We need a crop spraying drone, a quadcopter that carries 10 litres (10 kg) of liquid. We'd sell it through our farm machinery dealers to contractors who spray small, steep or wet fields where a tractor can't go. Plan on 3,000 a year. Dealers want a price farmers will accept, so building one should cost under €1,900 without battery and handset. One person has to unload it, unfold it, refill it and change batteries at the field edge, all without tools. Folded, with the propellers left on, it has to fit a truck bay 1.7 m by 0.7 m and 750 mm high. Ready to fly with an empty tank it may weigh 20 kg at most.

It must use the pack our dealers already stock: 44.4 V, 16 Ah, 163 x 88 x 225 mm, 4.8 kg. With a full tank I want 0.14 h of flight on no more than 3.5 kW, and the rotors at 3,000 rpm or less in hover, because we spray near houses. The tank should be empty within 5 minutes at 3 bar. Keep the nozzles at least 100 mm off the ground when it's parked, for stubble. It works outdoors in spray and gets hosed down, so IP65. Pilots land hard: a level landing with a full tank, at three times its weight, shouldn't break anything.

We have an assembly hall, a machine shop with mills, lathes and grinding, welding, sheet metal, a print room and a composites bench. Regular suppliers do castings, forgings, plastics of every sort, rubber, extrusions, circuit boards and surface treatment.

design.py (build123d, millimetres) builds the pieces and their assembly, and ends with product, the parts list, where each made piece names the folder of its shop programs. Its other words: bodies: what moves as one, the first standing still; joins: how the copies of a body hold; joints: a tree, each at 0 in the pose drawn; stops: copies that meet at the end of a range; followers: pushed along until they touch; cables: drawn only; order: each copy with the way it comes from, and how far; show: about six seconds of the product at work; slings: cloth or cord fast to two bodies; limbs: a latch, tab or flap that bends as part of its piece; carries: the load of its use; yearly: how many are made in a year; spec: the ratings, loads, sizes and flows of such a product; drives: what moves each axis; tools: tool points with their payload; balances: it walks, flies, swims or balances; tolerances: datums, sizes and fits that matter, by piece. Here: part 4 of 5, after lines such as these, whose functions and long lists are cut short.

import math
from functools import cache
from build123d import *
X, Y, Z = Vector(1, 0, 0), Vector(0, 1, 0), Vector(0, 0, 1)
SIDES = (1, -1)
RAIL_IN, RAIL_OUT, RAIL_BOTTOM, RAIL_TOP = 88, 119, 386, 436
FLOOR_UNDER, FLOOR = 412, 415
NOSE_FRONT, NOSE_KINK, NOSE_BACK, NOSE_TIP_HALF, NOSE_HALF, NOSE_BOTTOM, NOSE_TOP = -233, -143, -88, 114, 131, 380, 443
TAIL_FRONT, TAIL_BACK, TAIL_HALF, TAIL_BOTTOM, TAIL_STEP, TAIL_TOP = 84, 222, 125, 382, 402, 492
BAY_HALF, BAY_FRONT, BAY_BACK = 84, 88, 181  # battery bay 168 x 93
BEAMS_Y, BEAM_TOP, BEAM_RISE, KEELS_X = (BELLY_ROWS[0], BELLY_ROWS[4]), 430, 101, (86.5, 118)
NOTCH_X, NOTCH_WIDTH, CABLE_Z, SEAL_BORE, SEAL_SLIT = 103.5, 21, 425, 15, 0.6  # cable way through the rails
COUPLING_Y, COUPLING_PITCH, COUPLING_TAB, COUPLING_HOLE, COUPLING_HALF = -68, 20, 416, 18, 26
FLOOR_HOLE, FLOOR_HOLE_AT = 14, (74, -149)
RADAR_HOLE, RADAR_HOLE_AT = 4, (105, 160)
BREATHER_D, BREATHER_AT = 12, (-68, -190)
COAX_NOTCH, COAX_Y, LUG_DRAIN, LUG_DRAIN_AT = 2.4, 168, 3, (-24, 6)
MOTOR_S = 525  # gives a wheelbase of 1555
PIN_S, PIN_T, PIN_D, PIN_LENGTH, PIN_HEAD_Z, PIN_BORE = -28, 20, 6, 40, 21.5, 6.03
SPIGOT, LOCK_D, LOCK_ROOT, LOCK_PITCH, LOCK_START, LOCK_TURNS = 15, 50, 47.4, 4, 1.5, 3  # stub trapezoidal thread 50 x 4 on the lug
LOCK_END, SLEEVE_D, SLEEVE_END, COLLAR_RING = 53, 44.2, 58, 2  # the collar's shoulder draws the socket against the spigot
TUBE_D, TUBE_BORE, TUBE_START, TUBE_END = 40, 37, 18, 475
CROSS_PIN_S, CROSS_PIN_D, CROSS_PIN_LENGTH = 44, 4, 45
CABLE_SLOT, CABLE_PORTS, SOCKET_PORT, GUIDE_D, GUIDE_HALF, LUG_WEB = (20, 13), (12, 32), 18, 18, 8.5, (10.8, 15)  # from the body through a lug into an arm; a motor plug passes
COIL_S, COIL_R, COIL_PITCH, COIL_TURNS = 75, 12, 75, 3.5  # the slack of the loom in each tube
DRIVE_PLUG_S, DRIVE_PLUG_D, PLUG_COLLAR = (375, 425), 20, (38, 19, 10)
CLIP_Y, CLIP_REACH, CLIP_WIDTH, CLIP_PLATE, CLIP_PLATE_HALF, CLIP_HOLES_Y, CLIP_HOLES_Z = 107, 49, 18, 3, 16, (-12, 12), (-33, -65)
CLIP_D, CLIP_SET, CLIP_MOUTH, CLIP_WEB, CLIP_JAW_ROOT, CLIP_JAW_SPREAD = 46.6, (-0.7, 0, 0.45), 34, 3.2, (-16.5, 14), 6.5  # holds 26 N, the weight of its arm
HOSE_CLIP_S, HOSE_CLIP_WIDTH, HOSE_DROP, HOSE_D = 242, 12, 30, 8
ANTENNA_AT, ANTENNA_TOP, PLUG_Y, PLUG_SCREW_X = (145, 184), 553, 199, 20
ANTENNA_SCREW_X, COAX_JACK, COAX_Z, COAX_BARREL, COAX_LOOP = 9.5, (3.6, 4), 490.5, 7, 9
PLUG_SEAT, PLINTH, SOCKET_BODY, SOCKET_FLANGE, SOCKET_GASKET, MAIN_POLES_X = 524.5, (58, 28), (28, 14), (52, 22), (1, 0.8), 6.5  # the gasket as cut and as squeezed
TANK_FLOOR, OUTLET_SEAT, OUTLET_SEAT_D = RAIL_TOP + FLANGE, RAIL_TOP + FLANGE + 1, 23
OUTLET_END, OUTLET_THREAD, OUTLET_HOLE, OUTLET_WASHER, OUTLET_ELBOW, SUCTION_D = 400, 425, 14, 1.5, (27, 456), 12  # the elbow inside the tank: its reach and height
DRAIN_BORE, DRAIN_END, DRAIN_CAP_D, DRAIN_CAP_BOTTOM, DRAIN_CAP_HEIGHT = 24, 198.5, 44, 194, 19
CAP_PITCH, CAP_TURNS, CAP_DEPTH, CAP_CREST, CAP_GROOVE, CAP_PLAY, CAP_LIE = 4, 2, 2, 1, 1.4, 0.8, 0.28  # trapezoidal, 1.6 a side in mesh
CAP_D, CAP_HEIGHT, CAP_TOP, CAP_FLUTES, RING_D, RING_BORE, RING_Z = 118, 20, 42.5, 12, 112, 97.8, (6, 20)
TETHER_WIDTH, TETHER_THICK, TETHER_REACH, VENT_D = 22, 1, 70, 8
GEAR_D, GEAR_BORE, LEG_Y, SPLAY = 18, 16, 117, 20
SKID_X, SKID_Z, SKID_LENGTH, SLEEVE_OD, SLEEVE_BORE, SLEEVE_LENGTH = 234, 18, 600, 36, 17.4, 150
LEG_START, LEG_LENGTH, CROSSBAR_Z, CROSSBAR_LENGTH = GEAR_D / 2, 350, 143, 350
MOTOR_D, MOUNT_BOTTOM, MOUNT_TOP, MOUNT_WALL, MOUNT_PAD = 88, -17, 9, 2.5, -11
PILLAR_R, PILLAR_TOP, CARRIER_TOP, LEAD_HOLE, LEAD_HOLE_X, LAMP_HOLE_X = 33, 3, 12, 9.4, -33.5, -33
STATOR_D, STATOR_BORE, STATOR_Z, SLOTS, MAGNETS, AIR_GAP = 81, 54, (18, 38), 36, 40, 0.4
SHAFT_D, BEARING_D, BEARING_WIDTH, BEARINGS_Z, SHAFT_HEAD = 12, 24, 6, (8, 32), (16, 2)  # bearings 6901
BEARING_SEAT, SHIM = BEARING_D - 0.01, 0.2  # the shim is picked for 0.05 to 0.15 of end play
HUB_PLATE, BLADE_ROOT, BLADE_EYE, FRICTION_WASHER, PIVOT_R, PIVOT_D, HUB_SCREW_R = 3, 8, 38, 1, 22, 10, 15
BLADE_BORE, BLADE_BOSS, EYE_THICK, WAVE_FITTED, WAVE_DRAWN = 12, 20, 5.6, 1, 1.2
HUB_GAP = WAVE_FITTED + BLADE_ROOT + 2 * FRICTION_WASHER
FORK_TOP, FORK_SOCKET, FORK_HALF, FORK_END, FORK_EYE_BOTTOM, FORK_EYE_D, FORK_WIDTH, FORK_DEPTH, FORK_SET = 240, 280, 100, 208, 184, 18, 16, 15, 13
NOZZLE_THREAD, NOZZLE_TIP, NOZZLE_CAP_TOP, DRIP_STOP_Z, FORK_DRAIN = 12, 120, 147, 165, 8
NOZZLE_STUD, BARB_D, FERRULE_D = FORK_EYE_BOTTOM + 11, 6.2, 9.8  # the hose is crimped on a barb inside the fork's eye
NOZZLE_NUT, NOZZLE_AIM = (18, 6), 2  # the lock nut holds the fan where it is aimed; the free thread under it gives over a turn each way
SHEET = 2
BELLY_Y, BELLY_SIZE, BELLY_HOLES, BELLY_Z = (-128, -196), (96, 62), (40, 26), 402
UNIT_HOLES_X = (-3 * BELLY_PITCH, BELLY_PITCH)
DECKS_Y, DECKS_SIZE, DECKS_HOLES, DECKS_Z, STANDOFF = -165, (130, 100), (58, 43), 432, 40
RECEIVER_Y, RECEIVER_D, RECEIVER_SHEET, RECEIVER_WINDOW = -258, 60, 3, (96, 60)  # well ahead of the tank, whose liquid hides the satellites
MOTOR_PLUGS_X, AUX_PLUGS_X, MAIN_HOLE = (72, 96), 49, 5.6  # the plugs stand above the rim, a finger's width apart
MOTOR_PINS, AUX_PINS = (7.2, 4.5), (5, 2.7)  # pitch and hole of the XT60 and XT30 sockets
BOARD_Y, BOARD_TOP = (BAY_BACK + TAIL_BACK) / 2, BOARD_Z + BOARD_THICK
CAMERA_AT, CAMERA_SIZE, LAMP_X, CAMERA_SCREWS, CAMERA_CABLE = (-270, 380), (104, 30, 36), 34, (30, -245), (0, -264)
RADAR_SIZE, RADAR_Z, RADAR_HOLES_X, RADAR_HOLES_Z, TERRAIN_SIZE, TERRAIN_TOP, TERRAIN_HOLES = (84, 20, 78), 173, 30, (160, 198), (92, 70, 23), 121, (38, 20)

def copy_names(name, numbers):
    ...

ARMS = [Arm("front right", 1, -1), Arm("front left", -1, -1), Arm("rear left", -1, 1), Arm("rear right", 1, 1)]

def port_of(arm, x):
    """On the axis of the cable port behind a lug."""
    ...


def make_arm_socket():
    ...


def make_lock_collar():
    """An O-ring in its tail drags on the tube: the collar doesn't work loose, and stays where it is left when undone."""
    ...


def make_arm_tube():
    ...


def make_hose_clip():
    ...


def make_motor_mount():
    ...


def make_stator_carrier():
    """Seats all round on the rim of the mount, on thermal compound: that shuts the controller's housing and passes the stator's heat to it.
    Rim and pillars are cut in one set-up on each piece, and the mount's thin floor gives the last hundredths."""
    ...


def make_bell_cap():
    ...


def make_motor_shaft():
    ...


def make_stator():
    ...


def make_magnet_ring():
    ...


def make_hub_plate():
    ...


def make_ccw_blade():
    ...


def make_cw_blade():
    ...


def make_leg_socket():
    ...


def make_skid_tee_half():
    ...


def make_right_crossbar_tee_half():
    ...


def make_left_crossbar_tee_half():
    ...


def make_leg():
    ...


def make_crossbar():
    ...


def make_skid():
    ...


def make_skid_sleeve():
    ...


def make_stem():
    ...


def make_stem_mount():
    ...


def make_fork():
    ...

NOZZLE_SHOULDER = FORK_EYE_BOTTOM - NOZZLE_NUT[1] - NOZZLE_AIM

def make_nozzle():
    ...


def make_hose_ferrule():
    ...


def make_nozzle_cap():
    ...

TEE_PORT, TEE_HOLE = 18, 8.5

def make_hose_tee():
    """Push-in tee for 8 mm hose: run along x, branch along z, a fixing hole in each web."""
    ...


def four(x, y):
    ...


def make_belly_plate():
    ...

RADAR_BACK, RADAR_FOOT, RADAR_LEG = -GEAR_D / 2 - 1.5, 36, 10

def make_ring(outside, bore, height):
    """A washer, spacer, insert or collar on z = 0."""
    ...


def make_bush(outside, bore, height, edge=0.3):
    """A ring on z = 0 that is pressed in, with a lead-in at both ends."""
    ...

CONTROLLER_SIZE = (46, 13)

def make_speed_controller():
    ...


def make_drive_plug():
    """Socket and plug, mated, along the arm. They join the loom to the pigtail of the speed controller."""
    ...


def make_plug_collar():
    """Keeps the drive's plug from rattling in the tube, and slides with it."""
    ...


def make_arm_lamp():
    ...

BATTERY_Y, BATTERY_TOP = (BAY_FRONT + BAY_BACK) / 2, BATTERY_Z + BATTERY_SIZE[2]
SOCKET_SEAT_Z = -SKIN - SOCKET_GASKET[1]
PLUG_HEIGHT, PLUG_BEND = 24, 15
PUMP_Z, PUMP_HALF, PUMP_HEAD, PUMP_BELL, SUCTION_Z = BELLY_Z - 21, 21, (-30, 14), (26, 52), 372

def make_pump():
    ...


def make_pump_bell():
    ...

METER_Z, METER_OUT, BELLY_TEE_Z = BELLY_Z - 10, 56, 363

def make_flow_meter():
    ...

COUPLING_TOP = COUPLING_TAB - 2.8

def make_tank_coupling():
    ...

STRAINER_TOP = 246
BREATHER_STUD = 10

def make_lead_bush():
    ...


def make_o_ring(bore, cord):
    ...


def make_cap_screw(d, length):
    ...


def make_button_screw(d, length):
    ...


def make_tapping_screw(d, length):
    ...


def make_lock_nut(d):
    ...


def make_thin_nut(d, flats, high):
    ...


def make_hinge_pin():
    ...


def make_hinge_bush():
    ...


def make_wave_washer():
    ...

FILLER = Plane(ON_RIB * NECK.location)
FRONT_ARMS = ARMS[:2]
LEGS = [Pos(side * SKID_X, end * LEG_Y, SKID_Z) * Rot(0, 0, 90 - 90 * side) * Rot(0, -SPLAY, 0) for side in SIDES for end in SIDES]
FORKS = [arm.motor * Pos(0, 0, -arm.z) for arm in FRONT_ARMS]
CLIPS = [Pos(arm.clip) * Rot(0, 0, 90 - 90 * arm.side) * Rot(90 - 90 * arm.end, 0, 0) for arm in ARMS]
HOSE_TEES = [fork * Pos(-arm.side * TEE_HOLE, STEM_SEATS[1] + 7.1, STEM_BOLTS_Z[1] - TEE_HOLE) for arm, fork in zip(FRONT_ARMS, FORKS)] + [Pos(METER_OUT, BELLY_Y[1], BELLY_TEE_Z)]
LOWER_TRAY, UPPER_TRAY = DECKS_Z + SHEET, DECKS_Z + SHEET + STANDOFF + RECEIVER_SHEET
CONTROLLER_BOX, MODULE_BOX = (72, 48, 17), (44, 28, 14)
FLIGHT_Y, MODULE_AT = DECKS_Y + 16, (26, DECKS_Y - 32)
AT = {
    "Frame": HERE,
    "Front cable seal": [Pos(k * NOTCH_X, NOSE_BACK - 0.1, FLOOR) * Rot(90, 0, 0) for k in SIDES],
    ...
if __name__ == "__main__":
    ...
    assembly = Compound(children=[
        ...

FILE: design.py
        *[at * make_tank_coupling() for at in AT["Tank coupling"]],  # Tank coupling
        *[at * make_button_screw(3, 8) for at in AT["Coupling screw"]],  # Coupling screw
        *[at * make_belly_plate() for at in AT["Belly plate"]],  # Belly plate
        *[at * make_tapping_screw(2.9, 9.5) for at in AT["Belly screw"]],  # Belly screw
        *[at * make_button_screw(3, 8) for at in AT["Unit screw"]],  # Unit screw
        *[at * make_pump() for at in AT["Pump"]],  # Pump
        *[at * make_pump_bell() for at in AT["Pump bell"]],  # Pump bell
        *[at * make_flow_meter() for at in AT["Flow meter"]],  # Flow meter
        *[at * make_hose_tee() for at in AT["Hose tee"]],  # Hose tee
        *[at * make_ring(13.5, HOSE_D + 0.1, 3) for at in AT["Tee collar"]],  # Tee collar
        *[at * make_leg() for at in AT["Leg"]],  # Leg
        *[at * make_leg_socket() for at in AT["Leg socket"]],  # Leg socket
        *[at * make_tapping_screw(4.2, 16) for at in AT["Leg screw"]],  # Leg screw
        *[at * make_skid() for at in AT["Skid"]],  # Skid
        *[at * make_skid_sleeve() for at in AT["Skid sleeve"]],  # Skid sleeve
        *[at * make_crossbar() for at in AT["Crossbar"]],  # Crossbar
        *[at * make_skid_tee_half() for at in AT["Skid tee half"]],  # Skid tee half
        *[at * make_right_crossbar_tee_half() for at in AT["Right crossbar tee half"]],  # Right crossbar tee half
        *[at * make_left_crossbar_tee_half() for at in AT["Left crossbar tee half"]],  # Left crossbar tee half
        *[at * make_cap_screw(3, 16) for at in AT["Socket bolt"]],  # Socket bolt
        *[at * make_lock_nut(3) for at in AT["Socket nut"]],  # Socket nut
        *[at * make_tapping_screw(2.9, 9.5) for at in AT["Tee screw"]],  # Tee screw
        *[at * make_cap_screw(3, 30) for at in AT["Tee bolt"]],  # Tee bolt
        *[at * make_lock_nut(3) for at in AT["Tee nut"]],  # Tee nut
        *[at * make_hinge_pin() for at in AT["Hinge pin"]],  # Hinge pin
        *[at * make_lock_nut(5) for at in AT["Hinge nut"]],  # Hinge nut
        *[at * make_hinge_bush() for at in AT["Hinge bush"]],  # Hinge bush
        *[at * make_arm_socket() for at in AT["Arm socket"]],  # Arm socket
        *[at * make_arm_tube() for at in AT["Arm tube"]],  # Arm tube
        *[at * make_bush(TUBE_BORE, 10, 5, 1) for at in AT["Tube seal"]],  # Tube seal
        *[at * make_drive_plug() for at in AT["Drive plug"]],  # Drive plug
        *[at * make_plug_collar() for at in AT["Plug collar"]],  # Plug collar
        *[at * make_bush(CROSS_PIN_D, 2.4, CROSS_PIN_LENGTH) for at in AT["Cross pin"]],  # Cross pin
        *[at * make_ring(GUIDE_D, PIN_D + 0.2, 2 * GUIDE_HALF) for at in AT["Lead guide"]],  # Lead guide
        *[at * make_o_ring(TUBE_D, COLLAR_RING) for at in AT["Collar ring"]],  # Collar ring
        *[at * make_lock_collar() for at in AT["Lock collar"]],  # Lock collar
        *[at * make_motor_mount() for at in AT["Motor mount"]],  # Motor mount
        *[at * make_cap_screw(4, 12) for at in AT["Clamp screw"]],  # Clamp screw
        *[at * make_button_screw(4, 8) for at in AT["Twist screw"]],  # Twist screw
        *[at * make_speed_controller() for at in AT["Speed controller"]],  # Speed controller

        *[at * make_arm_lamp() for at in AT["Arm lamp"]],  # Arm lamp
        *[at * make_stator_carrier() for at in AT["Stator carrier"]],  # Stator carrier
        *[at * make_lead_bush() for at in AT["Lead bush"]],  # Lead bush
        *[at * make_button_screw(4, 25) for at in AT["Motor screw"]],  # Motor screw
        *[at * make_stator() for at in AT["Motor stator"]],  # Motor stator
        *[at * make_ring(BEARING_D, 16.4, BEARING_WIDTH) for at in AT["Bearing outer ring"]],  # Bearing outer ring
        *[at * make_ring(15.8, SHAFT_D, BEARING_WIDTH) for at in AT["Bearing inner ring"]],  # Bearing inner ring
        *[at * make_motor_shaft() for at in AT["Motor shaft"]],  # Motor shaft
        *[at * make_ring(10, 5.1, SHIM) for at in AT["Shaft shim"]],  # Shaft shim
        *[at * make_ring(15, 5.3, 1.2) for at in AT["Shaft washer"]],  # Shaft washer
        *[at * make_button_screw(5, 8) for at in AT["Shaft screw"]],  # Shaft screw
        *[at * make_bell_cap() for at in AT["Bell cap"]],  # Bell cap
        *[at * make_magnet_ring() for at in AT["Magnet ring"]],  # Magnet ring
        *[at * make_hub_plate() for at in AT["Hub plate"]],  # Hub plate
        *[at * make_ring(PIVOT_D, 5.3, HUB_GAP) for at in AT["Hub spacer"]],  # Hub spacer
        *[at * make_cap_screw(5, 25) for at in AT["Hub screw"]],  # Hub screw
        *[at * make_wave_washer() for at in AT["Wave washer"]],  # Wave washer
        *[at * make_ring(22, PIVOT_D + 0.2, FRICTION_WASHER) for at in AT["Friction washer"]],  # Friction washer
        *[at * make_bush(BLADE_BORE + 0.04, PIVOT_D + 0.08, BLADE_ROOT - 0.2) for at in AT["Blade bush"]],  # Blade bush
        *[at * make_ccw_blade() for at in AT["CCW blade"]],  # CCW blade
        *[at * make_cw_blade() for at in AT["CW blade"]],  # CW blade
        *[at * make_hose_clip() for at in AT["Hose clip"]],  # Hose clip
        *[at * make_cap_screw(3, 14) for at in AT["Hose clip bolt"]],  # Hose clip bolt
        *[at * make_lock_nut(3) for at in AT["Hose clip nut"]],  # Hose clip nut
        *[at * make_stem_mount() for at in AT["Stem mount"]],  # Stem mount
        *[at * make_cap_screw(3, 25) for at in AT["Stem mount screw"]],  # Stem mount screw
        *[at * make_stem() for at in AT["Stem"]],  # Stem
        *[at * make_cap_screw(3, 30) for at in AT["Stem bolt"]],  # Stem bolt
        *[at * make_cap_screw(3, 45) for at in AT["Fork bolt"]],  # Fork bolt
        *[at * make_lock_nut(3) for at in AT["Stem nut"]],  # Stem nut
        *[at * make_cap_screw(3, 30) for at in AT["Cross bolt"]],  # Cross bolt
        *[at * make_lock_nut(3) for at in AT["Cross nut"]],  # Cross nut
        *[at * make_fork() for at in AT["Fork"]],  # Fork
        *[at * make_nozzle() for at in AT["Nozzle"]],  # Nozzle
        *[at * make_thin_nut(NOZZLE_THREAD, *NOZZLE_NUT) for at in AT["Nozzle nut"]],  # Nozzle nut
        *[at * make_nozzle_cap() for at in AT["Nozzle cap"]],  # Nozzle cap
        *[at * make_hose_ferrule() for at in AT["Hose ferrule"]],  # Hose ferrule
    ])


# ---------------------------------------------------------------- The product

def thread(male, d, pitch, start, end):
    return {"male": male, "d": d, "pitch": pitch, "from": list(start), "to": list(end)}


def tapped(places, way, depth):
    return [thread(False, 3, 0.5, at, Vector(at) + way * depth) for at in places]


def made(name, material, finish, **more):
    return {name: {"folder": name.lower().replace(" ", "_"), "material": material, "finish": finish, **more}}


def bought(names, what, finish=None, material=None, grams=None, **more):
    words = {"bought": what, "finish": finish, "material": material, "grams": grams, **more}
    return {name: {k: v for k, v in words.items() if v} for name in names.split(", ")}


NYLON, BLACK, ORANGE, WHITE, ANODISED, PAINTED = "PA6-GF30", "#2b2b2d plastic", "#f47b14 plastic", "#d9dadb plastic", "#2b2b2d anodised", "#2b2b2d paint"
STAINLESS, BLACK_STAINLESS = "stainless steel", "#2b2b2d stainless steel"
MOTOR = "frameless outrunner motor 8120, 100 KV, 12S, 1 kW rated, 3 kW and 5 N m peak, sensorless"
CAMERA, PUMP, NOZZLE, HOSE_TEE = "720p camera with two lamps, 12 V 8 W", "diaphragm pump with brushless motor and driver, 5 L/min, 44 V 60 W, IP67", "flat fan nozzle 110-015 with diaphragm drip stop and a barb for 8 x 5 hose", "push-in tee, 8 mm hose, 10 bar"

PIECES = {
    **made("Frame", NYLON, BLACK),
    **made("Front cable seal", "rubber EPDM", "black rubber"),
    **made("Rear cable seal", "rubber EPDM", "black rubber"),
    **made("Tub gasket", "foam", "black rubber"),
    **made("Nose tub", NYLON, BLACK),
    **made("Nose gasket", "foam", "black rubber"),
    **made("Nose cover", "ASA", ORANGE),
    **made("Tail shell", NYLON, BLACK),
    **made("Deck gasket", "foam", "black rubber"),
    **made("Rear deck", "ASA", ORANGE),
    **made("Socket gasket", "rubber EPDM", "black rubber"),
    **made("Bay pad", "foam", "black rubber", folder="battery_pad"),
    **made("Tray pad", "foam", "black rubber", folder="battery_pad"),
    **made("Arm clip", "acetal (POM)", BLACK),
    **made("Battery tray", "aluminium 5052-H32", ANODISED),
    **made("Power board", "FR4", "green"),
    **made("Electronics tray", "aluminium 5052-H32", ANODISED),
    **made("Receiver tray", "aluminium 5052-H32", ANODISED),
    **made("Camera bracket", "aluminium 5052-H32", ANODISED),
    **made("Radar bracket", "aluminium 5052-H32", ANODISED),
    **made("Belly plate", "aluminium 5052-H32", ANODISED),
    **made("Tank", "HDPE", WHITE),
    **made("Tank column", "HDPE", WHITE),
    **made("Right tank foot", "PP", BLACK),
    **made("Left tank foot", "PP", BLACK),
    **made("Tether ring", "PP", BLACK),
    **made("Filler cap", "PP", BLACK, threads=[thread(False, VENT_D, 1.25, Z * CAP_TOP, Z * (CAP_TOP - 6.5))]),
    **made("Tether", "PP", BLACK, flexible=True),
    **made("Drain cap", "PP", BLACK),
    **made("Leg", "aluminium 6061-T6", ANODISED),
    **made("Skid", "aluminium 6061-T6", ANODISED),
    **made("Crossbar", "aluminium 6061-T6", ANODISED),
    **made("Stem", "aluminium 6061-T6", ANODISED),
    **made("Skid sleeve", "foam", "black rubber"),
    **made("Leg socket", NYLON, BLACK),
    **made("Skid tee half", NYLON, BLACK),
    **made("Right crossbar tee half", NYLON, BLACK),
    **made("Left crossbar tee half", NYLON, BLACK),
    **made("Arm socket", NYLON, BLACK),
    **made("Lock collar", NYLON, BLACK),
    **made("Plug collar", "foam", "black rubber"),
    **made("Motor mount", "aluminium A380", PAINTED),
    **made("Stator carrier", "aluminium A380", PAINTED),
    **made("Bell cap", "aluminium A380", PAINTED),
    **made("Motor shaft", "stainless steel 303", STAINLESS),
    **made("Hub plate", "aluminium 6061-T6", ANODISED),
    **made("CCW blade", NYLON, BLACK),
    **made("CW blade", NYLON, BLACK),
    **made("Hose clip", "PA6", BLACK),
    **made("Stem mount", NYLON, BLACK),
    **made("Fork", NYLON, BLACK),
    **bought("Arm tube", "woven carbon fibre tube 40 x 37, ground to h9, cut, chamfered and drilled", "#38383a plastic", "carbon fibre", 128),
    **bought("Motor stator", MOTOR, "copper", "electrical steel", 345),
    **bought("Magnet ring", MOTOR, PAINTED, "steel", 138),
    **bought("Bearing outer ring, Bearing inner ring", "BEARING 6901"),
    **bought("Speed controller", "potted brushless speed controller 12S 80 A, battery current limited to 55 A, on flying leads", BLACK, "potting compound", 70),
    **bought("Drive plug", "keyed in-line socket with its plug, two poles of 60 A and three for signals, IP67", BLACK, "PA6", 18),
    **bought("Arm lamp", "navigation lamp, LED 5 V 1 W", "white plastic", "PC", 4),
    **bought("Battery", "lithium polymer battery 12S 44.4 V 16 Ah in a hard case, with protection board and thermistor", BLACK, "ABS", 4800),
    **bought("Battery socket", "QS10 panel socket with solder posts, 180 A, 400 A peak, sealed when mated", BLACK, "PA6", 42, threads=tapped([(k * PLUG_SCREW_X, 0, SOCKET_SEAT_Z) for k in SIDES], -Z, 6.5)),
    **bought("Battery plug", "QS10 anti-spark plug, 180 A, 400 A peak", BLACK, "PA6", 34),
    **bought("Battery strap", "webbing strap 25 x 1.2 with cam buckle, 600 N", "black rubber", "fabric", 32, flexible=True),
    **bought("Motor plug", "XT60 socket with its plug, 60 A", "#f2c21a plastic", "PA6", 7),
    **bought("Auxiliary plug", "XT30 socket with its plug, 15 A", "#f2c21a plastic", "PA6", 2),
    **bought("Flight controller", "flight controller with inertial sensors and barometer, 5 V 3 W", "#50545a paint", "aluminium", 87),
    **bought("Power module", "power module, 60 V in, 5 V 3 A and 12 V 3 A out", BLACK, "ABS", 40),
    **bought("Radio", "control and video radio 2.4 GHz, 12 V 4 W", BLACK, "ABS", 45),
    **bought("Satellite receiver", "satellite receiver with compass, 5 V 0.5 W", BLACK, "ABS", 45),
    **bought("Antenna", "antenna 2.4 GHz with an MMCX jack in its base", BLACK, "ABS", 22, threads=tapped([X * k * ANTENNA_SCREW_X for k in SIDES], Z, 7)),
    **bought("Antenna plug", "right-angle coaxial plug MMCX, booted, IP67", "brass", "brass", 1.5),
    **bought("Nose breather", "membrane breather M12 x 1.5 with its seal, IP68", BLACK, "PA6", 2, threads=[thread(True, BREATHER_D, 1.5, Z * 0, Z * BREATHER_STUD)]),
    **bought("Breather nut", "gland nut M12 x 1.5, 15 across flats", BLACK, "PA6", 0.5, threads=[thread(False, BREATHER_D, 1.5, Z * 0, Z * 5)]),
    **bought("Camera", CAMERA, BLACK, "ABS", 85, threads=[t for k in SIDES for t in tapped([X * k * CAMERA_SIZE[0] / 2], X * -k, 8)]),
    **bought("Camera lens", CAMERA, "#8494a6 plastic", "glass", 2),
    **bought("Camera lamp", CAMERA, "#e6e2b4 plastic", "PC", 1),
    **bought("Obstacle radar", "obstacle radar 24 GHz, CAN, 12 V 2 W", BLACK, "ABS", 120, threads=tapped([(k * RADAR_HOLES_X, z - RADAR_Z, 0) for k in SIDES for z in RADAR_HOLES_Z], Z, 8)),
    **bought("Terrain radar", "terrain radar 24 GHz, CAN, 12 V 2 W", BLACK, "ABS", 110, threads=tapped([(*p, 0) for p in four(TERRAIN_HOLES[0], TERRAIN_HOLES[1] / 2)], Z, 8)),
    **bought("Radar clip", "P-clip 18, nylon", BLACK, "PA6", 2),
    **bought("Pump", PUMP, BLACK, "PA6", 318, threads=tapped([(x, 0, BELLY_Z) for x in UNIT_HOLES_X], -Z, 7)),
    **bought("Pump bell", PUMP, PAINTED, "steel", 70),
    **bought("Flow meter", "turbine flow meter 0.3 to 6 L/min, 5 V", BLACK, "acetal (POM)", 45, threads=tapped([(x, 0, BELLY_Z) for x in UNIT_HOLES_X], -Z, 7)),
    **bought("Tank coupling", "self-closing push coupling 12 with filter bowl, EPDM seals", BLACK, "acetal (POM)", 60, threads=tapped([(*p, COUPLING_TOP) for p in four(COUPLING_PITCH / 2, COUPLING_PITCH / 2)], -Z, 7)),
    **bought("Tank outlet", "bulkhead elbow M14 x 1.5, push-in for 12 mm hose, with a self-closing plug nose 12, EPDM seals", "white plastic", "acetal (POM)", 14, threads=[thread(True, OUTLET_HOLE, 1.5, Z * OUTLET_SEAT, Z * OUTLET_THREAD)]),
    **bought("Outlet seal", "sealing washer 14 x 20 x 1.5, EPDM", "black rubber", "rubber EPDM", 0.3),
    **bought("Outlet nut", "bulkhead nut M14 x 1.5, 19 across flats", "white plastic", "acetal (POM)", 1.3, threads=[thread(False, OUTLET_HOLE, 1.5, Z * 0, Z * 6)]),
    **bought("Strainer", "sump strainer for a 24 mm hole, 50 mesh, push-in for 12 mm hose", "white plastic", "PP", 9),
    **bought("Cap vent", "breather valve M8, its shoulder grooved for an O-ring", BLACK, "PP", 3, threads=[thread(True, VENT_D, 1.25, Z * 0, Z * -7)]),
    **bought("Hose tee", HOSE_TEE, BLACK, "PBT", 12),
    **bought("Tee collar", HOSE_TEE, "#2a35c8 plastic", "acetal (POM)", 0.4),
    **bought("Nozzle", NOZZLE, BLACK, "acetal (POM)", 32, threads=[thread(True, NOZZLE_THREAD, 1.75, Z * NOZZLE_SHOULDER, Z * NOZZLE_STUD)]),
    **bought("Hose ferrule", "stainless crimp ferrule for 8 mm hose", STAINLESS, "stainless steel 304", 2.3),
    **bought("Nozzle cap", NOZZLE, "#22b822 plastic", "acetal (POM)", 8),
    **bought("Filler seal", "ORING 85x2.5"),
    **bought("Vent seal", "ORING 8x1.5"),
    **bought("Collar ring", "ORING 40x2"),
    **bought("Lead guide", "nylon spacer 18 x 6.2 x 17", BLACK, "PA6", 4.3),
    **bought("Drain seal", "ORING 28x2.5"),
    **bought("Floor grommet", "rubber grommet 14 x 10, 3 mm panel", "black rubber", "rubber EPDM", 1),
    **bought("Camera grommet", "rubber grommet 14 x 10, 4.6 mm panel", "black rubber", "rubber EPDM", 1),
    **bought("Port bush", "split rubber cable grommet for a 20 x 13 slot", "black rubber", "rubber EPDM", 1),
    **bought("Drain valve", "silicone drain tube 4 x 2.5 with a duckbill", "black rubber", "silicone", 0.3),
    **bought("Lead bush", "rubber cable bush 9.4 x 8, 3 mm panel", "black rubber", "rubber EPDM", 0.2),
    **bought("Tube seal", "split rubber cable grommet 37 x 10 x 5 for tube ends", "black rubber", "rubber EPDM", 5),
    **bought("Hinge pin", "stainless shoulder screw 6 x 40, M5", STAINLESS, "stainless steel 304", 13, threads=[thread(True, 5, 0.8, Z * -PIN_LENGTH, Z * (-PIN_LENGTH - 9.5))]),
    **bought("Hinge bush", "flanged plain bush 6 x 8 x 5, flange 12, sintered bronze", "bronze", "sintered bronze", 1.2),
    **bought("Cross pin", "stainless spring pin 4 x 45", STAINLESS, "stainless steel 304", 2.8),
    **bought("Hub spacer", "stainless spacer sleeve 10 x 5.3 x 11", BLACK_STAINLESS, "stainless steel 304", 4.9),
    **bought("Friction washer", "nylon washer 10.2 x 22 x 1", BLACK, "PA6", 0.35),
    **bought("Wave washer", "stainless wave spring washer 10.2 x 16 x 0.25, free height 1.45, 60 N at 1.0", STAINLESS, "stainless spring steel 301", 0.24, flexible=True),
    **bought("Blade bush", "wrapped plain bush 10 x 12 x 8, bronze", "bronze", "phosphor bronze", 2.4),
    **bought("Shaft shim", "shim washer 5 x 10 x 0.2, DIN 988", STAINLESS, "stainless steel 304", 0.1),
    **bought("Shaft washer", "large washer M5, 15 x 1.2", STAINLESS, "stainless steel 304", 1.5),
    **bought("Standoff", "hexagon standoff M3 x 40, male and female", "aluminium", "aluminium", 3, threads=[thread(True, 3, 0.5, Z * 0, Z * -6), *tapped([Z * STANDOFF], -Z, 8)]),
    **bought("Tray insert", "INSERT M3x5"),
    **bought("Tub screw, Cover screw, Tail screw, Deck screw, Clip screw, Camera bracket screw, Foot screw, Belly screw, Tee screw", "TAPPING 2.9x9.5", BLACK_STAINLESS),
    **bought("Leg screw", "TAPPING 4.2x16", BLACK_STAINLESS),
    **bought("Tray screw, Camera screw, Radar screw, Terrain radar screw, Coupling screw, Unit screw, Battery socket screw, Board screw, Antenna screw", "ISO7380 M3x8", BLACK_STAINLESS),
    **bought("Twist screw", "ISO7380 M4x8", BLACK_STAINLESS),
    **bought("Motor screw", "ISO7380 M4x25", BLACK_STAINLESS),
    **bought("Shaft screw", "ISO7380 M5x8", BLACK_STAINLESS),
    **bought("Hose clip bolt", "ISO4762 M3x14", BLACK_STAINLESS),
    **bought("Socket bolt", "ISO4762 M3x16", BLACK_STAINLESS),
    **bought("Stem mount screw", "ISO4762 M3x25", BLACK_STAINLESS),
    **bought("Tee bolt, Stem bolt, Cross bolt", "ISO4762 M3x30", BLACK_STAINLESS),
    **bought("Tether bolt", "ISO4762 M3x35", BLACK_STAINLESS),
    **bought("Fork bolt", "ISO4762 M3x45", BLACK_STAINLESS),
    **bought("Clamp screw", "ISO4762 M4x12", STAINLESS),
    **bought("Hub screw", "ISO4762 M5x25", BLACK_STAINLESS),
    **bought("Socket nut, Tee nut, Hose clip nut, Stem nut, Cross nut, Tether nut", "ISO10511 M3", BLACK_STAINLESS),
    **bought("Hinge nut", "ISO7040 M5", BLACK_STAINLESS),
    **bought("Nozzle nut", "ISO4035 M12", BLACK_STAINLESS),
}


def every(names):
    return [copy for name in names.split(", ") for copy in copy_names(name, len(AT[name]))]


def share(names, k, among=4):
    """The copies that belong to the k-th of among arms, legs or units."""
    return [copy for name in names.split(", ") for n in [len(AT[name]) // among] for copy in copy_names(name, range(k * n + 1, k * n + n + 1))]


def place_of(copy):
    name, _, number = copy.rpartition("-")
    return AT[name][int(number) - 1]


def blades(k):
    return share("CCW blade" if ARMS[k].hand > 0 else "CW blade", k // 2, 2)


def joined(how, first, second, among):
    return [[a, b, how] for k in range(among) for a in share(first, k, among) for b in share(second, k, among)]


FORK_PIECES = "Hose clip, Hose clip bolt, Hose clip nut, Stem mount, Stem mount screw, Stem, Stem bolt, Fork bolt, Stem nut, Cross bolt, Cross nut, Fork, Nozzle, Nozzle nut, Nozzle cap, Hose ferrule"
TANK_PIECES = "Tank, Tank column, Right tank foot, Left tank foot, Foot screw, Tank outlet, Outlet seal, Outlet nut, Strainer, Tether ring, Tether, Tether bolt, Tether nut"
BODIES = {"frame": ["Frame-1"], "tank": every(TANK_PIECES), "filler cap": every("Filler cap, Filler seal, Cap vent, Vent seal"), "drain cap": every("Drain cap, Drain seal"), "pump rotor": ["Pump bell-1"]}
JOINTS = [{"name": "tank", "type": "slide", "on": "frame", "moves": "tank", "at": [0, 0, RAIL_TOP], "axis": [0, 0, 1], "range": [0, 260], "loose": True},
          {"name": "filler cap", "type": "screw", "on": "tank", "moves": "filler cap", "at": list(FILLER.origin), "axis": list(FILLER.z_dir), "pitch": CAP_PITCH, "range": [0, 360 * (CAP_TURNS + 2)], "comes_out": True},
          {"name": "drain cap", "type": "screw", "on": "tank", "moves": "drain cap", "at": [0, 0, DRAIN_END], "axis": [0, 0, -1], "pitch": CAP_PITCH, "range": [0, 360 * (CAP_TURNS + 2)], "comes_out": True},
          {"name": "pump", "type": "hinge", "on": "frame", "moves": "pump rotor", "at": [PUMP_BELL[0], BELLY_Y[0], PUMP_Z], "axis": [1, 0, 0]}]
DRIVES = [{"joint": "pump", "by": ["Pump-1", "Pump bell-1"], "rated": 0.15, "peak": 0.3, "speed": 21000}]
STOPS, LIMBS, FOLLOWERS = [], [], []
COLLAR_OFF, BLADE_SWING, BLADE_STOW = 360 * (LOCK_TURNS + 1), 96, 76


def stowed(arm):
    """Collar undone, blades folded out along the arm."""
    return {f"{arm.name} collar": COLLAR_OFF, f"{arm.name} blade 1": -BLADE_STOW, f"{arm.name} blade 2": BLADE_STOW}


# Each blade turns on its bush between two nylon washers, which a wave washer presses with 60 N: a drag of 300 N mm, twice the moment of the blade's weight
# The blades of a rotor are paired by weight, and the bell is balanced with them
for k, arm in enumerate(ARMS):
    name, behind = arm.name, ARMS[3 - k]
    BODIES[f"{name} arm"] = share("Hinge bush, Arm socket, Arm tube, Tube seal, Drive plug, Plug collar, Cross pin, Motor mount, Clamp screw, Twist screw, Speed controller, Arm lamp, Stator carrier, Lead bush, Motor screw, Motor stator, Bearing outer ring", k)
    BODIES[f"{name} arm"] += share(FORK_PIECES, k, 2) + share("Hose tee, Tee collar", k, 3) if arm.end < 0 else []
    BODIES[f"{name} collar"] = share("Lock collar, Collar ring", k)
    BODIES[f"{name} rotor"] = share("Bearing inner ring, Motor shaft, Shaft shim, Shaft washer, Shaft screw, Bell cap, Magnet ring, Hub plate, Hub spacer, Hub screw, Wave washer, Friction washer", k)
    # The collar is a union nut: its thread runs on the frame's spigot and its shoulder draws the socket home. It is listed on the arm, with which it folds
    # The rear arm folds first, over the front one
    after = {**stowed(arm), **({**stowed(behind), f"{behind.name} fold": behind.fold} if arm.end < 0 else {})}
    JOINTS += [
        {"name": f"{name} fold", "type": "hinge", "on": "frame", "moves": f"{name} arm", "at": list(arm.pin), "axis": [0, 0, arm.hand], "range": [0, arm.fold], "after": after, "holds_by": [f"Lock collar-{k + 1}", "Frame-1"]},
        {"name": f"{name} collar", "type": "screw", "on": f"{name} arm", "moves": f"{name} collar", "at": list(arm.at(0)), "axis": list(arm.along), "pitch": LOCK_PITCH, "range": [0, COLLAR_OFF], "comes_out": True},
        {"name": f"{name} rotor", "type": "hinge", "on": f"{name} arm", "moves": f"{name} rotor", "at": list(arm.at(MOTOR_S)), "axis": [0, 0, arm.hand]}]
    STOPS += [{"joint": f"{name} fold", "at": 0, "between": [f"Arm socket-{k + 1}", "Frame-1"]}, {"joint": f"{name} fold", "at": arm.fold, "between": [f"Arm tube-{k + 1}", f"Arm clip-{k + 1}"]}]
    for way, jaw in ((1, "upper"), (-1, "lower")):  # the folded tube spreads the jaws of its clip and snaps in
        up, (x, z) = way * arm.end, CLIP_JAW_ROOT
        LIMBS.append({"name": f"{name} {jaw} jaw", "of": f"Arm clip-{k + 1}", "box": [[x - 3, -CLIP_WIDTH, min(up * z, up * 2 * z)], [TUBE_D / 2 + 2, CLIP_WIDTH, max(up * z, up * 2 * z)]],
                      "at": list((CLIPS[k] * Pos(x, 0, up * z)).position), "axis": list(CLIPS[k].y_axis.direction * -up), "range": [0, CLIP_JAW_SPREAD]})
        FOLLOWERS.append({"joint": f"{name} {jaw} jaw", "between": [f"{name} {jaw} jaw", f"Arm tube-{k + 1}"], "toward": -1})
    DRIVES.append({"joint": f"{name} rotor", "by": share("Motor stator, Magnet ring", k), "rated": 2.5, "peak": 5, "speed": 25800})
    for n, blade in enumerate(blades(k), 1):
        BODIES[f"{name} blade {n}"] = [blade, f"Blade bush-{2 * k + n}"]
        JOINTS.append({"name": f"{name} blade {n}", "type": "hinge", "on": f"{name} rotor", "moves": f"{name} blade {n}", "at": list(place_of(blade).position), "axis": [0, 0, 1],
                       "range": [-BLADE_SWING, BLADE_SWING], "holds_by": [f"Friction washer-{4 * k + 2 * n}", blade]})

# Screws in tapped metal get thread lock. Round the cables, seals and grommets are closed with silicone after wiring, which is not drawn
# Under "press", inserts are set hot, grommets, foam sleeves and collars are stretched in or on, and the battery plug, the antenna plugs and the belly's hose tee are pushed in by hand
# Under "glue", cable seals, gaskets and pads are self-adhesive, and the modules on the trays sit on damping foam tape
JOINS = [
    *joined("press", "Tray insert, Floor grommet, Port bush, Drain valve", "Frame", 1), *joined("glue", "Front cable seal, Rear cable seal, Tub gasket, Deck gasket, Bay pad", "Frame", 1), ["Nose gasket-1", "Nose tub-1", "glue"],
    *joined("glue", "Tray pad", "Battery tray", 1), ["Socket gasket-1", "Battery socket-1", "glue"], ["Battery strap-1", "Battery-1", "tie"], ["Battery strap-1", "Battery tray-1", "tie"], ["Camera grommet-1", "Nose tub-1", "press"],
    *joined("solder", "Motor plug, Auxiliary plug, Battery socket", "Power board", 1), ["Battery plug-1", "Battery socket-1", "press"], *joined("press", "Antenna plug", "Antenna", 2),
    *[[module, "Electronics tray-1", "glue"] for module in every("Flight controller, Power module, Radio")], ["Satellite receiver-1", "Receiver tray-1", "glue"],
    ["Tank column-1", "Tank-1", "weld"], ["Tether ring-1", "Tank-1", "snap"], ["Tether-1", "Tether bolt-1", "clamp"], ["Strainer-1", "Tank column-1", "snap"],
    ["Filler seal-1", "Filler cap-1", "press"], ["Drain seal-1", "Drain cap-1", "press"], ["Hose tee-3", "Flow meter-1", "press"],
    *joined("clamp", "Leg", "Leg socket, Skid tee half, Right crossbar tee half, Left crossbar tee half", 4), *joined("press", "Skid sleeve", "Skid", 2),
    *[[f"Crossbar-{k % 2 + 1}", half, "clamp"] for k in range(4) for half in share("Right crossbar tee half, Left crossbar tee half", k)],
    *[[clip, f"Crossbar-{2 - k}", "clamp"] for k in range(2) for clip in share("Radar clip", k, 2)],
    *joined("press", "Hinge bush, Cross pin", "Arm socket", 4), *joined("glue", "Arm tube", "Arm socket", 4), *joined("clamp", "Arm tube", "Motor mount", 4),
    *[[f"Hose clip-{k}", f"Arm tube-{k}", "clamp"] for k in (1, 2)], *joined("glue", "Speed controller, Arm lamp", "Motor mount", 4),
    *joined("glue", "Motor stator", "Stator carrier", 4), *joined("glue", "Magnet ring", "Bell cap", 4),
    *joined("press", "Bearing outer ring, Lead bush", "Stator carrier", 4), *joined("press", "Tube seal, Plug collar", "Arm tube", 4), *joined("press", "Plug collar", "Drive plug", 4), *joined("press", "Bearing inner ring, Bell cap", "Motor shaft", 4),
    *[[bush, blade, "press"] for k in range(4) for bush, blade in zip(share("Blade bush", k), blades(k))], *joined("crimp", "Hose ferrule", "Nozzle", 4),
]


def put(copies, way=None, travel=60, **more):
    copies = every(copies) if isinstance(copies, str) else copies
    return [{"put": copies, **({"from": list(way), "travel": travel} if way else {}), **more}]


def driven(copies, travel=60):
    """Screws and nuts, each along its own axis; those that go the same way share a step."""
    ways = {}
    for copy in every(copies) if isinstance(copies, str) else copies:
        ways.setdefault(tuple(round(v, 5) + 0.0 for v in place_of(copy).z_axis.direction), []).append(copy)
    return [{"put": group, "from": list(way), "travel": travel} for way, group in ways.items()]


def aside(name, steps, way, travel, **more):
    return [{"group": name, "steps": steps}, *put([f"@{name}"], way, travel, **more)]


def gear_steps():
    steps = []
    for side in range(2):
        own = []
        for k in (2 * side, 2 * side + 1):
            up, (outer, inner) = LEGS[k].z_axis.direction, share("Skid tee half", k)
            bolts = share("Tee screw", k, 8) + share("Tee bolt", k, 8)
            own += driven([outer]) + put(share("Leg", k), up, 60) + driven([inner]) + driven(share("Tee nut", k, 8)) + driven(bolts)
            own += put(share("Leg socket", k), up, 60) + driven(share("Socket nut", k)) + driven(share("Socket bolt", k))
        own = put(share("Skid", side, 2)) + own + driven(share("Skid sleeve", side, 2), 160)
        if side == 0:
            steps += own
            for k in range(2):
                steps += driven(share("Right crossbar tee half", k)) + put([f"Crossbar-{k + 1}"], -X, 60) + put(share("Radar clip", 1 - k, 2), -X, 230)
        else:
            steps += aside("left skid", own, -X, 60) + driven(share("Right crossbar tee half", 1, 2))
    return steps + driven("Left crossbar tee half") + driven(share("Tee nut", 1, 2)) + driven(share("Tee screw, Tee bolt", 1, 2))


def motor_steps(k):
    """No press force passes the balls. The shaft goes into the upper bearing against a tube anvil, which reaches the inner ring through the empty lower seat.
    The lower bearing follows under a mandrel that bears on both its rings, with the shaft's head on a post and the carrier's flange on a split ring under the bell's rim."""
    of = lambda names: share(names, k)
    lower, upper = map(list, zip(of("Bearing outer ring"), of("Bearing inner ring")))
    bell = put(of("Bell cap")) + put(of("Motor shaft"), Z) + put(of("Magnet ring"), -Z)
    motor = put(of("Stator carrier")) + put(of("Lead bush"), -Z, 20) + put(upper, Z, 20) + put(of("Motor stator"), Z, 40)
    motor += aside(f"bell {k + 1}", bell, Z, 50) + put(lower, -Z, 20) + put(of("Shaft shim"), -Z, 20) + put(of("Shaft washer"), -Z, 20) + driven(of("Shaft screw"))
    return put(of("Motor mount")) + put(of("Speed controller"), Z, 40) + put(of("Arm lamp"), -Z, 20) + aside(f"motor {k + 1}", motor, Z, 40) + driven(of("Motor screw"))


def arm_steps(k):
    """The arm is pinned in its lug and locked. Its loom is fed in from the far end, XT60 first, through the socket and the lug's port. Then it takes its drive."""
    of, arm = lambda names: share(names, k), ARMS[k]
    root = put(of("Arm socket")) + driven(of("Hinge bush"), 20) + put(of("Arm tube"), arm.along) + put(of("Cross pin"), Z)
    steps = aside(f"{arm.name} arm", root, arm.along, 80) + put(of("Lead guide"), X * arm.side + arm.inward * 0.3, 60) + driven(of("Hinge pin"), 80) + driven(of("Hinge nut"), 30)
    steps += aside(f"{arm.name} collar", put(of("Lock collar")) + put(of("Collar ring"), -arm.along, 70), None, 0, path=[list(arm.along * travel) for travel in (LOCK_PITCH * COLLAR_OFF / 360, TUBE_END)], lead=LOCK_PITCH, at=list(arm.at(0)))
    if arm.end < 0:
        steps += put([f"Hose clip-{k + 1}"], arm.along, TUBE_END - HOSE_CLIP_S + 30) + driven(share("Hose clip bolt", k, 2)) + driven(share("Hose clip nut", k, 2))
    # The plug is mated outside the tube. It and the seal sit on the drive's pigtail, and go in as the drive slides on
    steps += aside(f"plug {k + 1}", put(of("Drive plug")) + put(of("Plug collar"), -arm.along, 20), arm.along, 110) + put(of("Tube seal"), arm.along, 20)
    return steps + aside(f"drive {k + 1}", motor_steps(k), arm.along, 60) + driven(of("Twist screw, Clamp screw"), 25)


def fork_steps(k):
    of = lambda names: share(names, k, 2)
    fork = put(of("Fork"))
    for n in (2 * k, 2 * k + 1):  # the ferrule is crimped with its hose, which leads the way through the eye
        fork += aside(f"nozzle {n + 1}", put(share("Nozzle, Nozzle cap", n)) + put(share("Nozzle nut", n), Z, 40) + put(share("Hose ferrule", n), Z, 20), -Z, 40)
    fork += put(of("Stem"), Z) + put(share("Hose tee, Tee collar", k, 3), FORKS[k].y_axis.direction, 40)
    fork += driven(of("Fork bolt")) + driven(of("Stem nut")[1:]) + driven(of("Cross bolt")) + driven(of("Cross nut"))
    return put(of("Stem mount"), -Z) + driven(of("Stem mount screw")) + aside(f"fork {k + 1}", fork, -Z, 60) + driven(of("Stem bolt")) + driven(of("Stem nut")[:1])


def radar_steps(k):
    of = lambda names: share(names, k, 2)
    steps = put(of("Radar bracket")) + driven(of("Obstacle radar")) + driven(of("Radar screw")[2:])
    steps += put("Terrain radar", -Z) + driven("Terrain radar screw", 20) if k == 0 else []
    return aside(f"radar {k + 1}", steps, Y * (2 * k - 1), 90) + driven(of("Radar screw")[:2], 30)


def blade_steps():
    plates, washers = every("Hub plate"), every("Friction washer")
    steps = put(plates[::2], Z) + put("Hub spacer", Z) + put("Wave washer", Z) + put(washers[::2], Z)
    for k in range(len(ARMS)):
        for blade, bush in zip(blades(k), share("Blade bush", k)):
            steps += aside(f"bushed {blade}", put([blade]) + put([bush], Z, 20), Z, 40)
    return steps + put(washers[1::2], Z) + put(plates[1::2], Z) + driven("Hub screw")


ORDER = [
    *put("Frame"), *put("Tray insert, Floor grommet", Z, 90), *put("Nose breather", -Z), *driven("Breather nut"), *put("Drain valve", -Z, 40), *driven(share("Standoff", 1, 2), 70),
    *aside("board", put("Power board") + put("Motor plug, Auxiliary plug, Battery socket", Z, 30) + put("Socket gasket", Z, 20), Z, 40), *driven("Board screw"),
    *aside("pump", put(["Belly plate-1"]) + put("Pump, Pump bell", -Z) + driven(share("Unit screw", 0, 2)), -Z, 60),
    *put("Tank coupling", -Z), *driven("Coupling screw"),  # comes up with the pump, to which the short suction hose was pushed on the bench
    *aside("meter", put(["Belly plate-2"]) + put("Flow meter", -Z) + driven(share("Unit screw", 1, 2)) + put(share("Hose tee, Tee collar", 2, 3), -Z, 30), -Z, 60), *driven("Belly screw"),
    *[step for pad in every("Bay pad") for step in put([pad], path=[list(place_of(pad).z_axis.direction * 5), [0, 0, 70]])],
    *aside("battery tray", put("Battery tray") + put("Tray pad", Z, 40), -Z, 60), *aside("landing gear", gear_steps(), -Z, 40), *driven("Leg screw", 25),
    *[step for clip in every("Arm clip") for step in put([clip], place_of(clip).x_axis.direction, 80)], *driven("Clip screw", 20),
    *[step for k in range(len(ARMS)) for step in arm_steps(k)],
    *fork_steps(0), *fork_steps(1), *radar_steps(0), *radar_steps(1),
    *put("Electronics tray", Z), *driven(share("Standoff", 0, 2)), *put("Flight controller, Power module, Radio", Z),
    # The looms are laid in the open rails and plugged in; then the slit seals and bushes go over them
    *put("Front cable seal, Rear cable seal", Z, 90), *[step for bush in every("Port bush") for step in put([bush], path=[list(place_of(bush).z_axis.direction * -18), [0, 0, 60]])],
    *put("Tub gasket", Z), *put("Nose tub", Z, 140), *driven("Tub screw"),
    *aside("camera", put("Camera bracket") + put("Camera, Camera lens, Camera lamp", -Z) + driven("Camera screw"), -Z, 60), *driven("Camera bracket screw"), *put("Camera grommet", Z, 120),
    *put("Receiver tray", Z), *driven("Tray screw"), *put("Satellite receiver", Z), *put("Nose gasket", Z, 80), *put("Nose cover", Z, 90), *driven("Cover screw"),
    *put("Tail shell", Y, 60), *driven("Tail screw"), *put("Deck gasket", Z),
    # The antennas are plugged in with the deck held a hand's width above its seat, on the loops of their leads
    *aside("deck", put("Rear deck") + put("Antenna", Z) + driven("Antenna screw", 20) + put("Antenna plug", -Z, 20), Z, 60), *driven("Deck screw, Battery socket screw"),
    *blade_steps(),
    *aside("tank", [*put("Tank"), *put("Tank column", -Z, 40), *put("Right tank foot, Left tank foot", -Z), *driven("Foot screw"),
                    *aside("outlet", put("Tank outlet") + put("Outlet seal", -Z), None, 0, path=[[0, 0, 130], [0, -24, 0], list(FILLER.z_dir * 160)]), *driven("Outlet nut", 40), *put("Strainer", -Z),
                    *aside("drain", put("Drain cap") + put("Drain seal", Z, 30), -Z, 24, lead=CAP_PITCH, at=[0, 0, DRAIN_END]),
                    *put("Tether ring", FILLER.z_dir), *aside("filler", put("Filler cap") + put("Filler seal", -FILLER.z_dir, 30), FILLER.z_dir, 24, lead=CAP_PITCH, at=list(FILLER.origin)),
                    *put("Tether", -FILLER.y_dir, 90), *driven("Tether bolt"), *driven("Tether nut"), *aside("vent", put("Cap vent") + put("Vent seal", -FILLER.z_dir, 20), FILLER.z_dir, 60)], Z, 420),
    *put("Battery", Z, 330), *put("Battery strap", in_place="threaded"), *put("Battery plug", Z),
]


def lead(d, finish, *points, body="frame", side=1):
    """A cable through (x, y, z, direction) on one body; side -1 mirrors it."""
    mirrored = lambda v: [side * v[0], *v[1:]]
    return {"d": d, "finish": finish, "through": [[body, mirrored(p[:3]), mirrored(list(Vector(p[3]).normalized()))] for p in points]}


def into_arm(cable, arm, t, up):
    """Carries a cable on through a lug's port, round the guide on the hinge pin and through the arm to the drive's plug; a pigtail goes on to the speed controller.
    In the tube it lies in a loose coil that holds 115 mm: folding draws 30 out at the hinge, and mating the plug outside the tube 95 at the far end."""
    body = f"{arm.name} arm"
    on_arm = lambda s, across, drop=0, way=arm.along: [body, list(arm.at(s, across + t, up - drop)), list(way.normalized())]
    cable["through"] += [["frame", list(port_of(arm, x) - Y * arm.end * t + Z * up), [arm.side, 0, 0]] for x in (116, 126)] + [["frame", *on_arm(PIN_S, PIN_T - GUIDE_D / 2 - 5)[1:]]]
    cable["through"] += [on_arm(SPIGOT, 2), on_arm(CROSS_PIN_S, 8)]
    for k in range(round(4 * COIL_TURNS) + 1):
        cos, sin = math.cos(k * math.pi / 2), math.sin(k * math.pi / 2)
        cable["through"].append(on_arm(COIL_S + k * COIL_PITCH / 4, COIL_R * cos, COIL_R * sin, arm.along * COIL_PITCH - (arm.inward * sin + Z * cos) * math.pi * COIL_R * (2 if k else 1)))
    cable["through"].append(on_arm(DRIVE_PLUG_S[0], 0))
    return [cable, {**cable, "through": [on_arm(DRIVE_PLUG_S[1], 0), on_arm(TUBE_END, 0, 0.5), on_arm(MOTOR_S - CONTROLLER_SIZE[0] / 2, 0, 5)]}]


def rail(dx, dz, way):
    """Along the right rail, toward the tail (way 1) or the nose."""
    return [(NOTCH_X + dx, y, CABLE_Z + 0.5 + dz, Y * way) for y in (NOSE_BACK - 10, NOSE_BACK + 10, TAIL_FRONT - 10, TAIL_FRONT + 12)[::way]]

def off_plug(x, y, way):
    """Up from a plug on the power board, and round toward way under the deck."""
    start, way = Vector(x, BOARD_Y + y, PLUG_TOP), Vector(way).normalized()
    return [(*start, Z), (*start + (way + Z) * PLUG_BEND, way)]


def over_bulkhead(x, up):
    """From the power compartment, under the hollow deck and down toward the right rail."""
    return [(x, BAY_BACK - 4, TAIL_TOP + up, (0.2, -1, -0.6)), (x + 5, 135, 450 + up / 2, (0.15, -1, -1.2))]


def local(place, *points):
    return [(*(place * Pos(p[:3])).position, (place * Pos(p[3])).position - place.position) for p in points]


def down_leg(y):
    """Down behind a right leg and in along its crossbar."""
    down = -LEGS[0].z_axis.direction
    return [(SKID_X - (z - SKID_Z) * math.tan(math.radians(SPLAY)), y, z, down) for z in (305, 200)] + [(160, y, 160, (-1, 0, -0.6)), (120, y, CROSSBAR_Z + 4, -X)]


# Rails: battery, 44.4 V, 80 A in hover and 220 A in bursts of seconds -> 6 AWG leads -> QS10 plug, which isolates the machine -> its socket on the power board.
#   Power board -> four XT60 -> 12 AWG looms in the arms -> drive plugs -> speed controllers, which draw 55 A at most -> three phases to each stator, and 5 V to each arm lamp.
#   Power board -> two 5 A fuses -> two XT30 -> pump driver (1.5 A) and power module.
#   Power module: 5 V 3 A -> flight controller, satellite receiver, flow meter; 12 V 3 A -> radio, camera and lamps, radars.
# Signals: flight controller -> one lead to each speed controller, one to pump and flow meter, CAN to the radars, serial to receiver and radio.
#   The rotors are sensorless and have no brakes. There is no stop button: the handset disarms the motors.
RED, DARK, GREY, CLEAR = "#d01818 rubber", "black rubber", "grey rubber", "clear"
PLUG_TOP, FLIGHT_Z, FLIGHT_X, MODULE_Z = BOARD_TOP + PLUG_HEIGHT, LOWER_TRAY + 8, CONTROLLER_BOX[0] / 2, LOWER_TRAY + 7
HOLE_X, HOLE_Y = FLOOR_HOLE_AT
CABLES = []
for k, colour in ((1, RED), (-1, DARK)):
    CABLES.append(lead(8.5, colour, (72, 158 - 5.5 * k, BATTERY_TOP, Z), (38 - 3 * k, 179 - 2 * k, 620 + 4.5 * k, (-1, 0.5, 0)), (-MAIN_POLES_X * k, PLUG_Y, 580, -Z), (-MAIN_POLES_X * k, PLUG_Y, PLUG_SEAT + 25, -Z)))
    for arm in FRONT_ARMS:
        points = [*off_plug(MOTOR_PLUGS_X[0], MOTOR_PINS[0] / 2 * k, (1, -0.4)), *over_bulkhead(102 + 2 * k, 15), *rail(2 * k, -3.5, -1), (94 - 2 * k, BEAMS_Y[1], BEAM_TOP + 3, -Y)]
        CABLES += into_arm(lead(3.6, colour, *points, side=arm.side), arm, -2 * k, -1.5)
    for arm in ARMS[2:]:
        points = [*off_plug(MOTOR_PLUGS_X[1], MOTOR_PINS[0] / 2 * k, (0.2 + 0.2 * k, -1)), (100, 166 + 2 * k, 486, -Z)]
        CABLES += into_arm(lead(3.6, colour, *points, side=arm.side), arm, -2 * k, -1.5)
for arm in ARMS:
    points = [(FLIGHT_X, FLIGHT_Y - 18, FLIGHT_Z, X), (86, -182, 435, (1, -0.6, -0.2))] if arm.end < 0 else [(FLIGHT_X, FLIGHT_Y + 12, FLIGHT_Z, X), (84, -130, 437, (1, 0.6, -0.3)), *rail(-4, 1.5, 1), (93, 140, 450, (0, 1, 0.8))]
    CABLES += into_arm(lead(2.4, GREY, *points, side=arm.side), arm, 0, 2.5)
    body, edge = f"{arm.name} arm", -CONTROLLER_SIZE[0] / 2
    for n in range(3):  # the phases are soldered with the motor lying beside its housing, and their 95 mm are wound round the controller as it closes
        x, y, _ = Vector(LEAD_HOLE_X, 0) + (Y * 2.1).rotate(Axis.Z, 120 * n)
        hand, z = 1 - 2 * (n == 0), MOUNT_PAD + 1.8 + 3.6 * (n == 1)
        wrap = [(*(X * r).rotate(Axis.Z, hand * turn) + Z * z, (-Y * hand - X * inward).rotate(Axis.Z, hand * turn)) for r, turn, inward in ((2.6 - edge, 130, 0), (2.6 - edge, 90, 0), (2.6 - edge, 45, 0), (-edge, 5, 0.4))]
        CABLES.append(lead(3.6, DARK, *local(arm.motor, (x, y, STATOR_Z[0] - 3, -Z), (x, y, MOUNT_TOP + 1, -Z), *wrap), body=body))
    CABLES.append(lead(1.6, DARK, *local(arm.motor, (edge, 0, MOUNT_PAD + 1.5, -X), (LAMP_HOLE_X, 0, MOUNT_BOTTOM + 1, -Z), (-40, 0, -24.5, -X), (-48, 0, -24.5, -X)), body=body))
for side in SIDES:
    centre = Vector(ANTENNA_AT[0] - COAX_LOOP, ANTENNA_AT[1] - COAX_BARREL, COAX_Z)  # two turns in the pocket of the lug let the deck lift 110 mm
    coax = [(*centre + (X * COAX_LOOP).rotate(Axis.Z, -90 * k) - Z * drop, (-Y).rotate(Axis.Z, -90 * k)) for k, drop in enumerate((0, 1, 2, 2.6, 3, 3.4, 4.2, 5, 5, 3))]
    coax += [(x, COAX_Y, TAIL_TOP - COAX_NOTCH / 2, -X) for x in (TAIL_HALF, TAIL_HALF - 4)] + [(112, 154, 484, (0, -1, -0.8)), *rail(0, 5, -1), (80, -150, 440, (-0.3, -1, 0.2))]
    coax += [(66, -186, 446, (-1, -0.5, 0)), (MODULE_AT[0] + 22, -192, MODULE_Z + 3, -X)] if side > 0 else [(45, -184, 458, -X), (-15, -192, 458, -X), (-26, -192, LOWER_TRAY + MODULE_BOX[2], -Z)]
    CABLES.append(lead(2, DARK, *coax, side=side))
    feed = [*off_plug(AUX_PLUGS_X, 0, (1, -0.4)), (82, BOARD_Y - 11, PLUG_TOP + 5, (1, -0.5, -0.6)), *over_bulkhead(93, 6), *rail(3.5, 1, -1)]
    if side > 0:
        feed += [(HOLE_X + 17, HOLE_Y + 6, 436, (-1, -0.6, 0)), (HOLE_X + 2, HOLE_Y, FLOOR + 1, -Z), (HOLE_X + 2, HOLE_Y, FLOOR_UNDER - 6, -Z), (48, -155, 386, -X), (20, BELLY_Y[0] - 19, PUMP_Z + 4, (-1, 0.8, 0))]
    else:
        feed += [(92, -135, 436, (-0.4, -1, 0.1)), (80, -165, 438, (-0.4, -1, 0)), (MODULE_AT[0] + 22, -196, MODULE_Z, -X)]
    CABLES.append(lead(4, DARK, *feed, side=side))
DOWN_HOLE = lambda y, dx, dy: [(FLIGHT_X, y, FLIGHT_Z, X), (58, y, FLIGHT_Z + 1, X), (HOLE_X + dx, HOLE_Y + dy, 428, -Z), (HOLE_X + dx, HOLE_Y + dy, FLOOR_UNDER - 4, -Z)]
CABLES += [
    lead(3, GREY, (-MODULE_AT[0], MODULE_AT[1], LOWER_TRAY + MODULE_BOX[2], Z), (-26, -181, 464, Y), (-26, -165, LOWER_TRAY + CONTROLLER_BOX[2], -Z)),
    lead(3, GREY, (MODULE_AT[0] + 10, MODULE_AT[1], LOWER_TRAY + MODULE_BOX[2], Z), (32, -181, 464, Y), (28, -165, LOWER_TRAY + CONTROLLER_BOX[2], -Z)),
    lead(3, DARK, (22 - MODULE_AT[0], MODULE_AT[1], MODULE_Z, X), (MODULE_AT[0] - 22, MODULE_AT[1], MODULE_Z, X)),
    lead(3, DARK, (0, RECEIVER_Y + RECEIVER_D / 2, UPPER_TRAY + 5, Y), (0, -186, UPPER_TRAY + 4, (0, 1, -0.2)), (0, FLIGHT_Y - 12, LOWER_TRAY + CONTROLLER_BOX[2], -Z)),
    # Camera: video to the radio, 12 V from the power module
    *[lead(3, DARK, *[(2, CAMERA_CABLE[1], z, Z) for z in (CAMERA_AT[1] + CAMERA_SIZE[2] / 2, 436)], (8, -238, 455, (0.3, 1, 0)), (18, MODULE_AT[1] - 14, MODULE_Z + 4, (0, 1, -0.5)), side=k) for k in SIDES],
    lead(2, GREY, *DOWN_HOLE(FLIGHT_Y - 12, -1.5, -2.8), (66, BEAMS_Y[1], NOSE_BOTTOM - 3, (-0.4, -1, 0)), (13, BELLY_Y[1] + 10, 394, -X)),
    lead(2, GREY, *DOWN_HOLE(FLIGHT_Y - 8, -3, -0.4), (46, -153, 396, -X), (20, BELLY_Y[0] - 16, PUMP_Z + 11, (-1, 1, 0))),
    lead(3, DARK, *DOWN_HOLE(FLIGHT_Y - 3, -1.5, 2.6), (78, -126, 370, (0.3, 1, -0.8)), (104, -101, 342, (0.7, 0, -1)), *down_leg(11.5 - LEG_Y), (45, -102, 152, (-1, 0.3, 0.3)), (14, -97, RADAR_Z + 2, -X), (2, -112, RADAR_Z + 2, -Y), (2, -LEG_Y + RADAR_BACK - SHEET, RADAR_Z + 2, -Y)),
    lead(3, DARK, (-2, -LEG_Y + RADAR_BACK - SHEET, RADAR_Z - 2, Y), (-2, -112, RADAR_Z - 2, Y), (-2, -95, 150, -Z), (-2, -95, TERRAIN_TOP, -Z)),
    lead(3, DARK, (FLIGHT_X, FLIGHT_Y + 6, FLIGHT_Z, X), (88, -134, 434, (1, 0.8, -0.3)), *rail(-0.5, 1.2, 1), (105, 145, 431, Y), (*RADAR_HOLE_AT, FLOOR + 2, -Z), (*RADAR_HOLE_AT, 385, -Z), (114, 140, 345, (0.35, -0.4, -1)),
         *down_leg(LEG_Y + 11.5), (62, LEG_Y, 157, (-1, -0.6, 0)), (16, 97, RADAR_Z, -X), (0, 112, RADAR_Z, Y), (0, LEG_Y - RADAR_BACK + SHEET, RADAR_Z, Y)),
    # Liquid: strainer -> dip hose (12 x 9) -> tank outlet -> coupling -> pump -> flow meter -> tee -> a hose under each front arm -> tee -> two nozzles
    # The dip hose makes one loose turn in the column, which lets the strainer come out of the drain
    lead(SUCTION_D, CLEAR, (0, 0, STRAINER_TOP, Z), (26, -4, 296, (1, 0, 1)), (50, 26, 338, (0, 1, 1)), (8, 58, 378, (-1, 0.1, 0.6)), (-30, 30, 420, (0, -0.8, 1)), (0, COUPLING_Y + OUTLET_ELBOW[0], OUTLET_ELBOW[1], -Y), body="tank"),
    lead(SUCTION_D, CLEAR, (0, COUPLING_Y - 22, SUCTION_Z, -Y), (0, BELLY_Y[0] + PUMP_HALF + 5, SUCTION_Z, -Y)),
    lead(HOSE_D, CLEAR, (PUMP_HEAD[0] - 6, BELLY_Y[0], PUMP_Z + 5, -X), (-69, BEAMS_Y[1], NOSE_BOTTOM - 6, -Y), (-33, BELLY_Y[1], METER_Z, X)),
]
for arm, fork, tee in zip(FRONT_ARMS, FORKS, HOSE_TEES):
    body, out = f"{arm.name} arm", X * arm.side
    hose = lead(HOSE_D, CLEAR, (METER_OUT + arm.side * (TEE_PORT + 3), BELLY_Y[1], BELLY_TEE_Z, out), *[(-40, BELLY_Y[1] - 4, BELLY_TEE_Z - 5, out)] * (arm.side < 0), (arm.side * (abs(arm.pin.X) - 8), arm.pin.Y - 6, 374, out))  # under the hinge pin, so that folding doesn't stretch it
    under = [(*arm.at(s, 0, -drop), arm.along) for s, drop in ((80, HOSE_DROP + 4), (HOSE_CLIP_S - 12, HOSE_DROP), (HOSE_CLIP_S + 12, HOSE_DROP), (MOTOR_S - 125, HOSE_DROP + 1))]
    hose["through"] += lead(HOSE_D, CLEAR, *under, *local(arm.motor, (-38, 15, -62, (1, 0.2, -1))), *local(tee, (0, 0, TEE_PORT + 3, -Z)), body=body)["through"]
    CABLES.append(hose)
    CABLES += [lead(HOSE_D, CLEAR, *local(tee, (k * (TEE_PORT + 3), 0, 0, X * k)), *local(fork, (k * (FORK_HALF - 34), FORK_SET + 2, FORK_END + 36, (k, 0, -0.15)), (k * FORK_HALF, FORK_SET, FORK_END, -Z)), body=body) for k in SIDES]


def for_arms(arms, joint, value):
    return {f"{arm.name} {joint}": value(arm) if callable(value) else value for arm in arms}
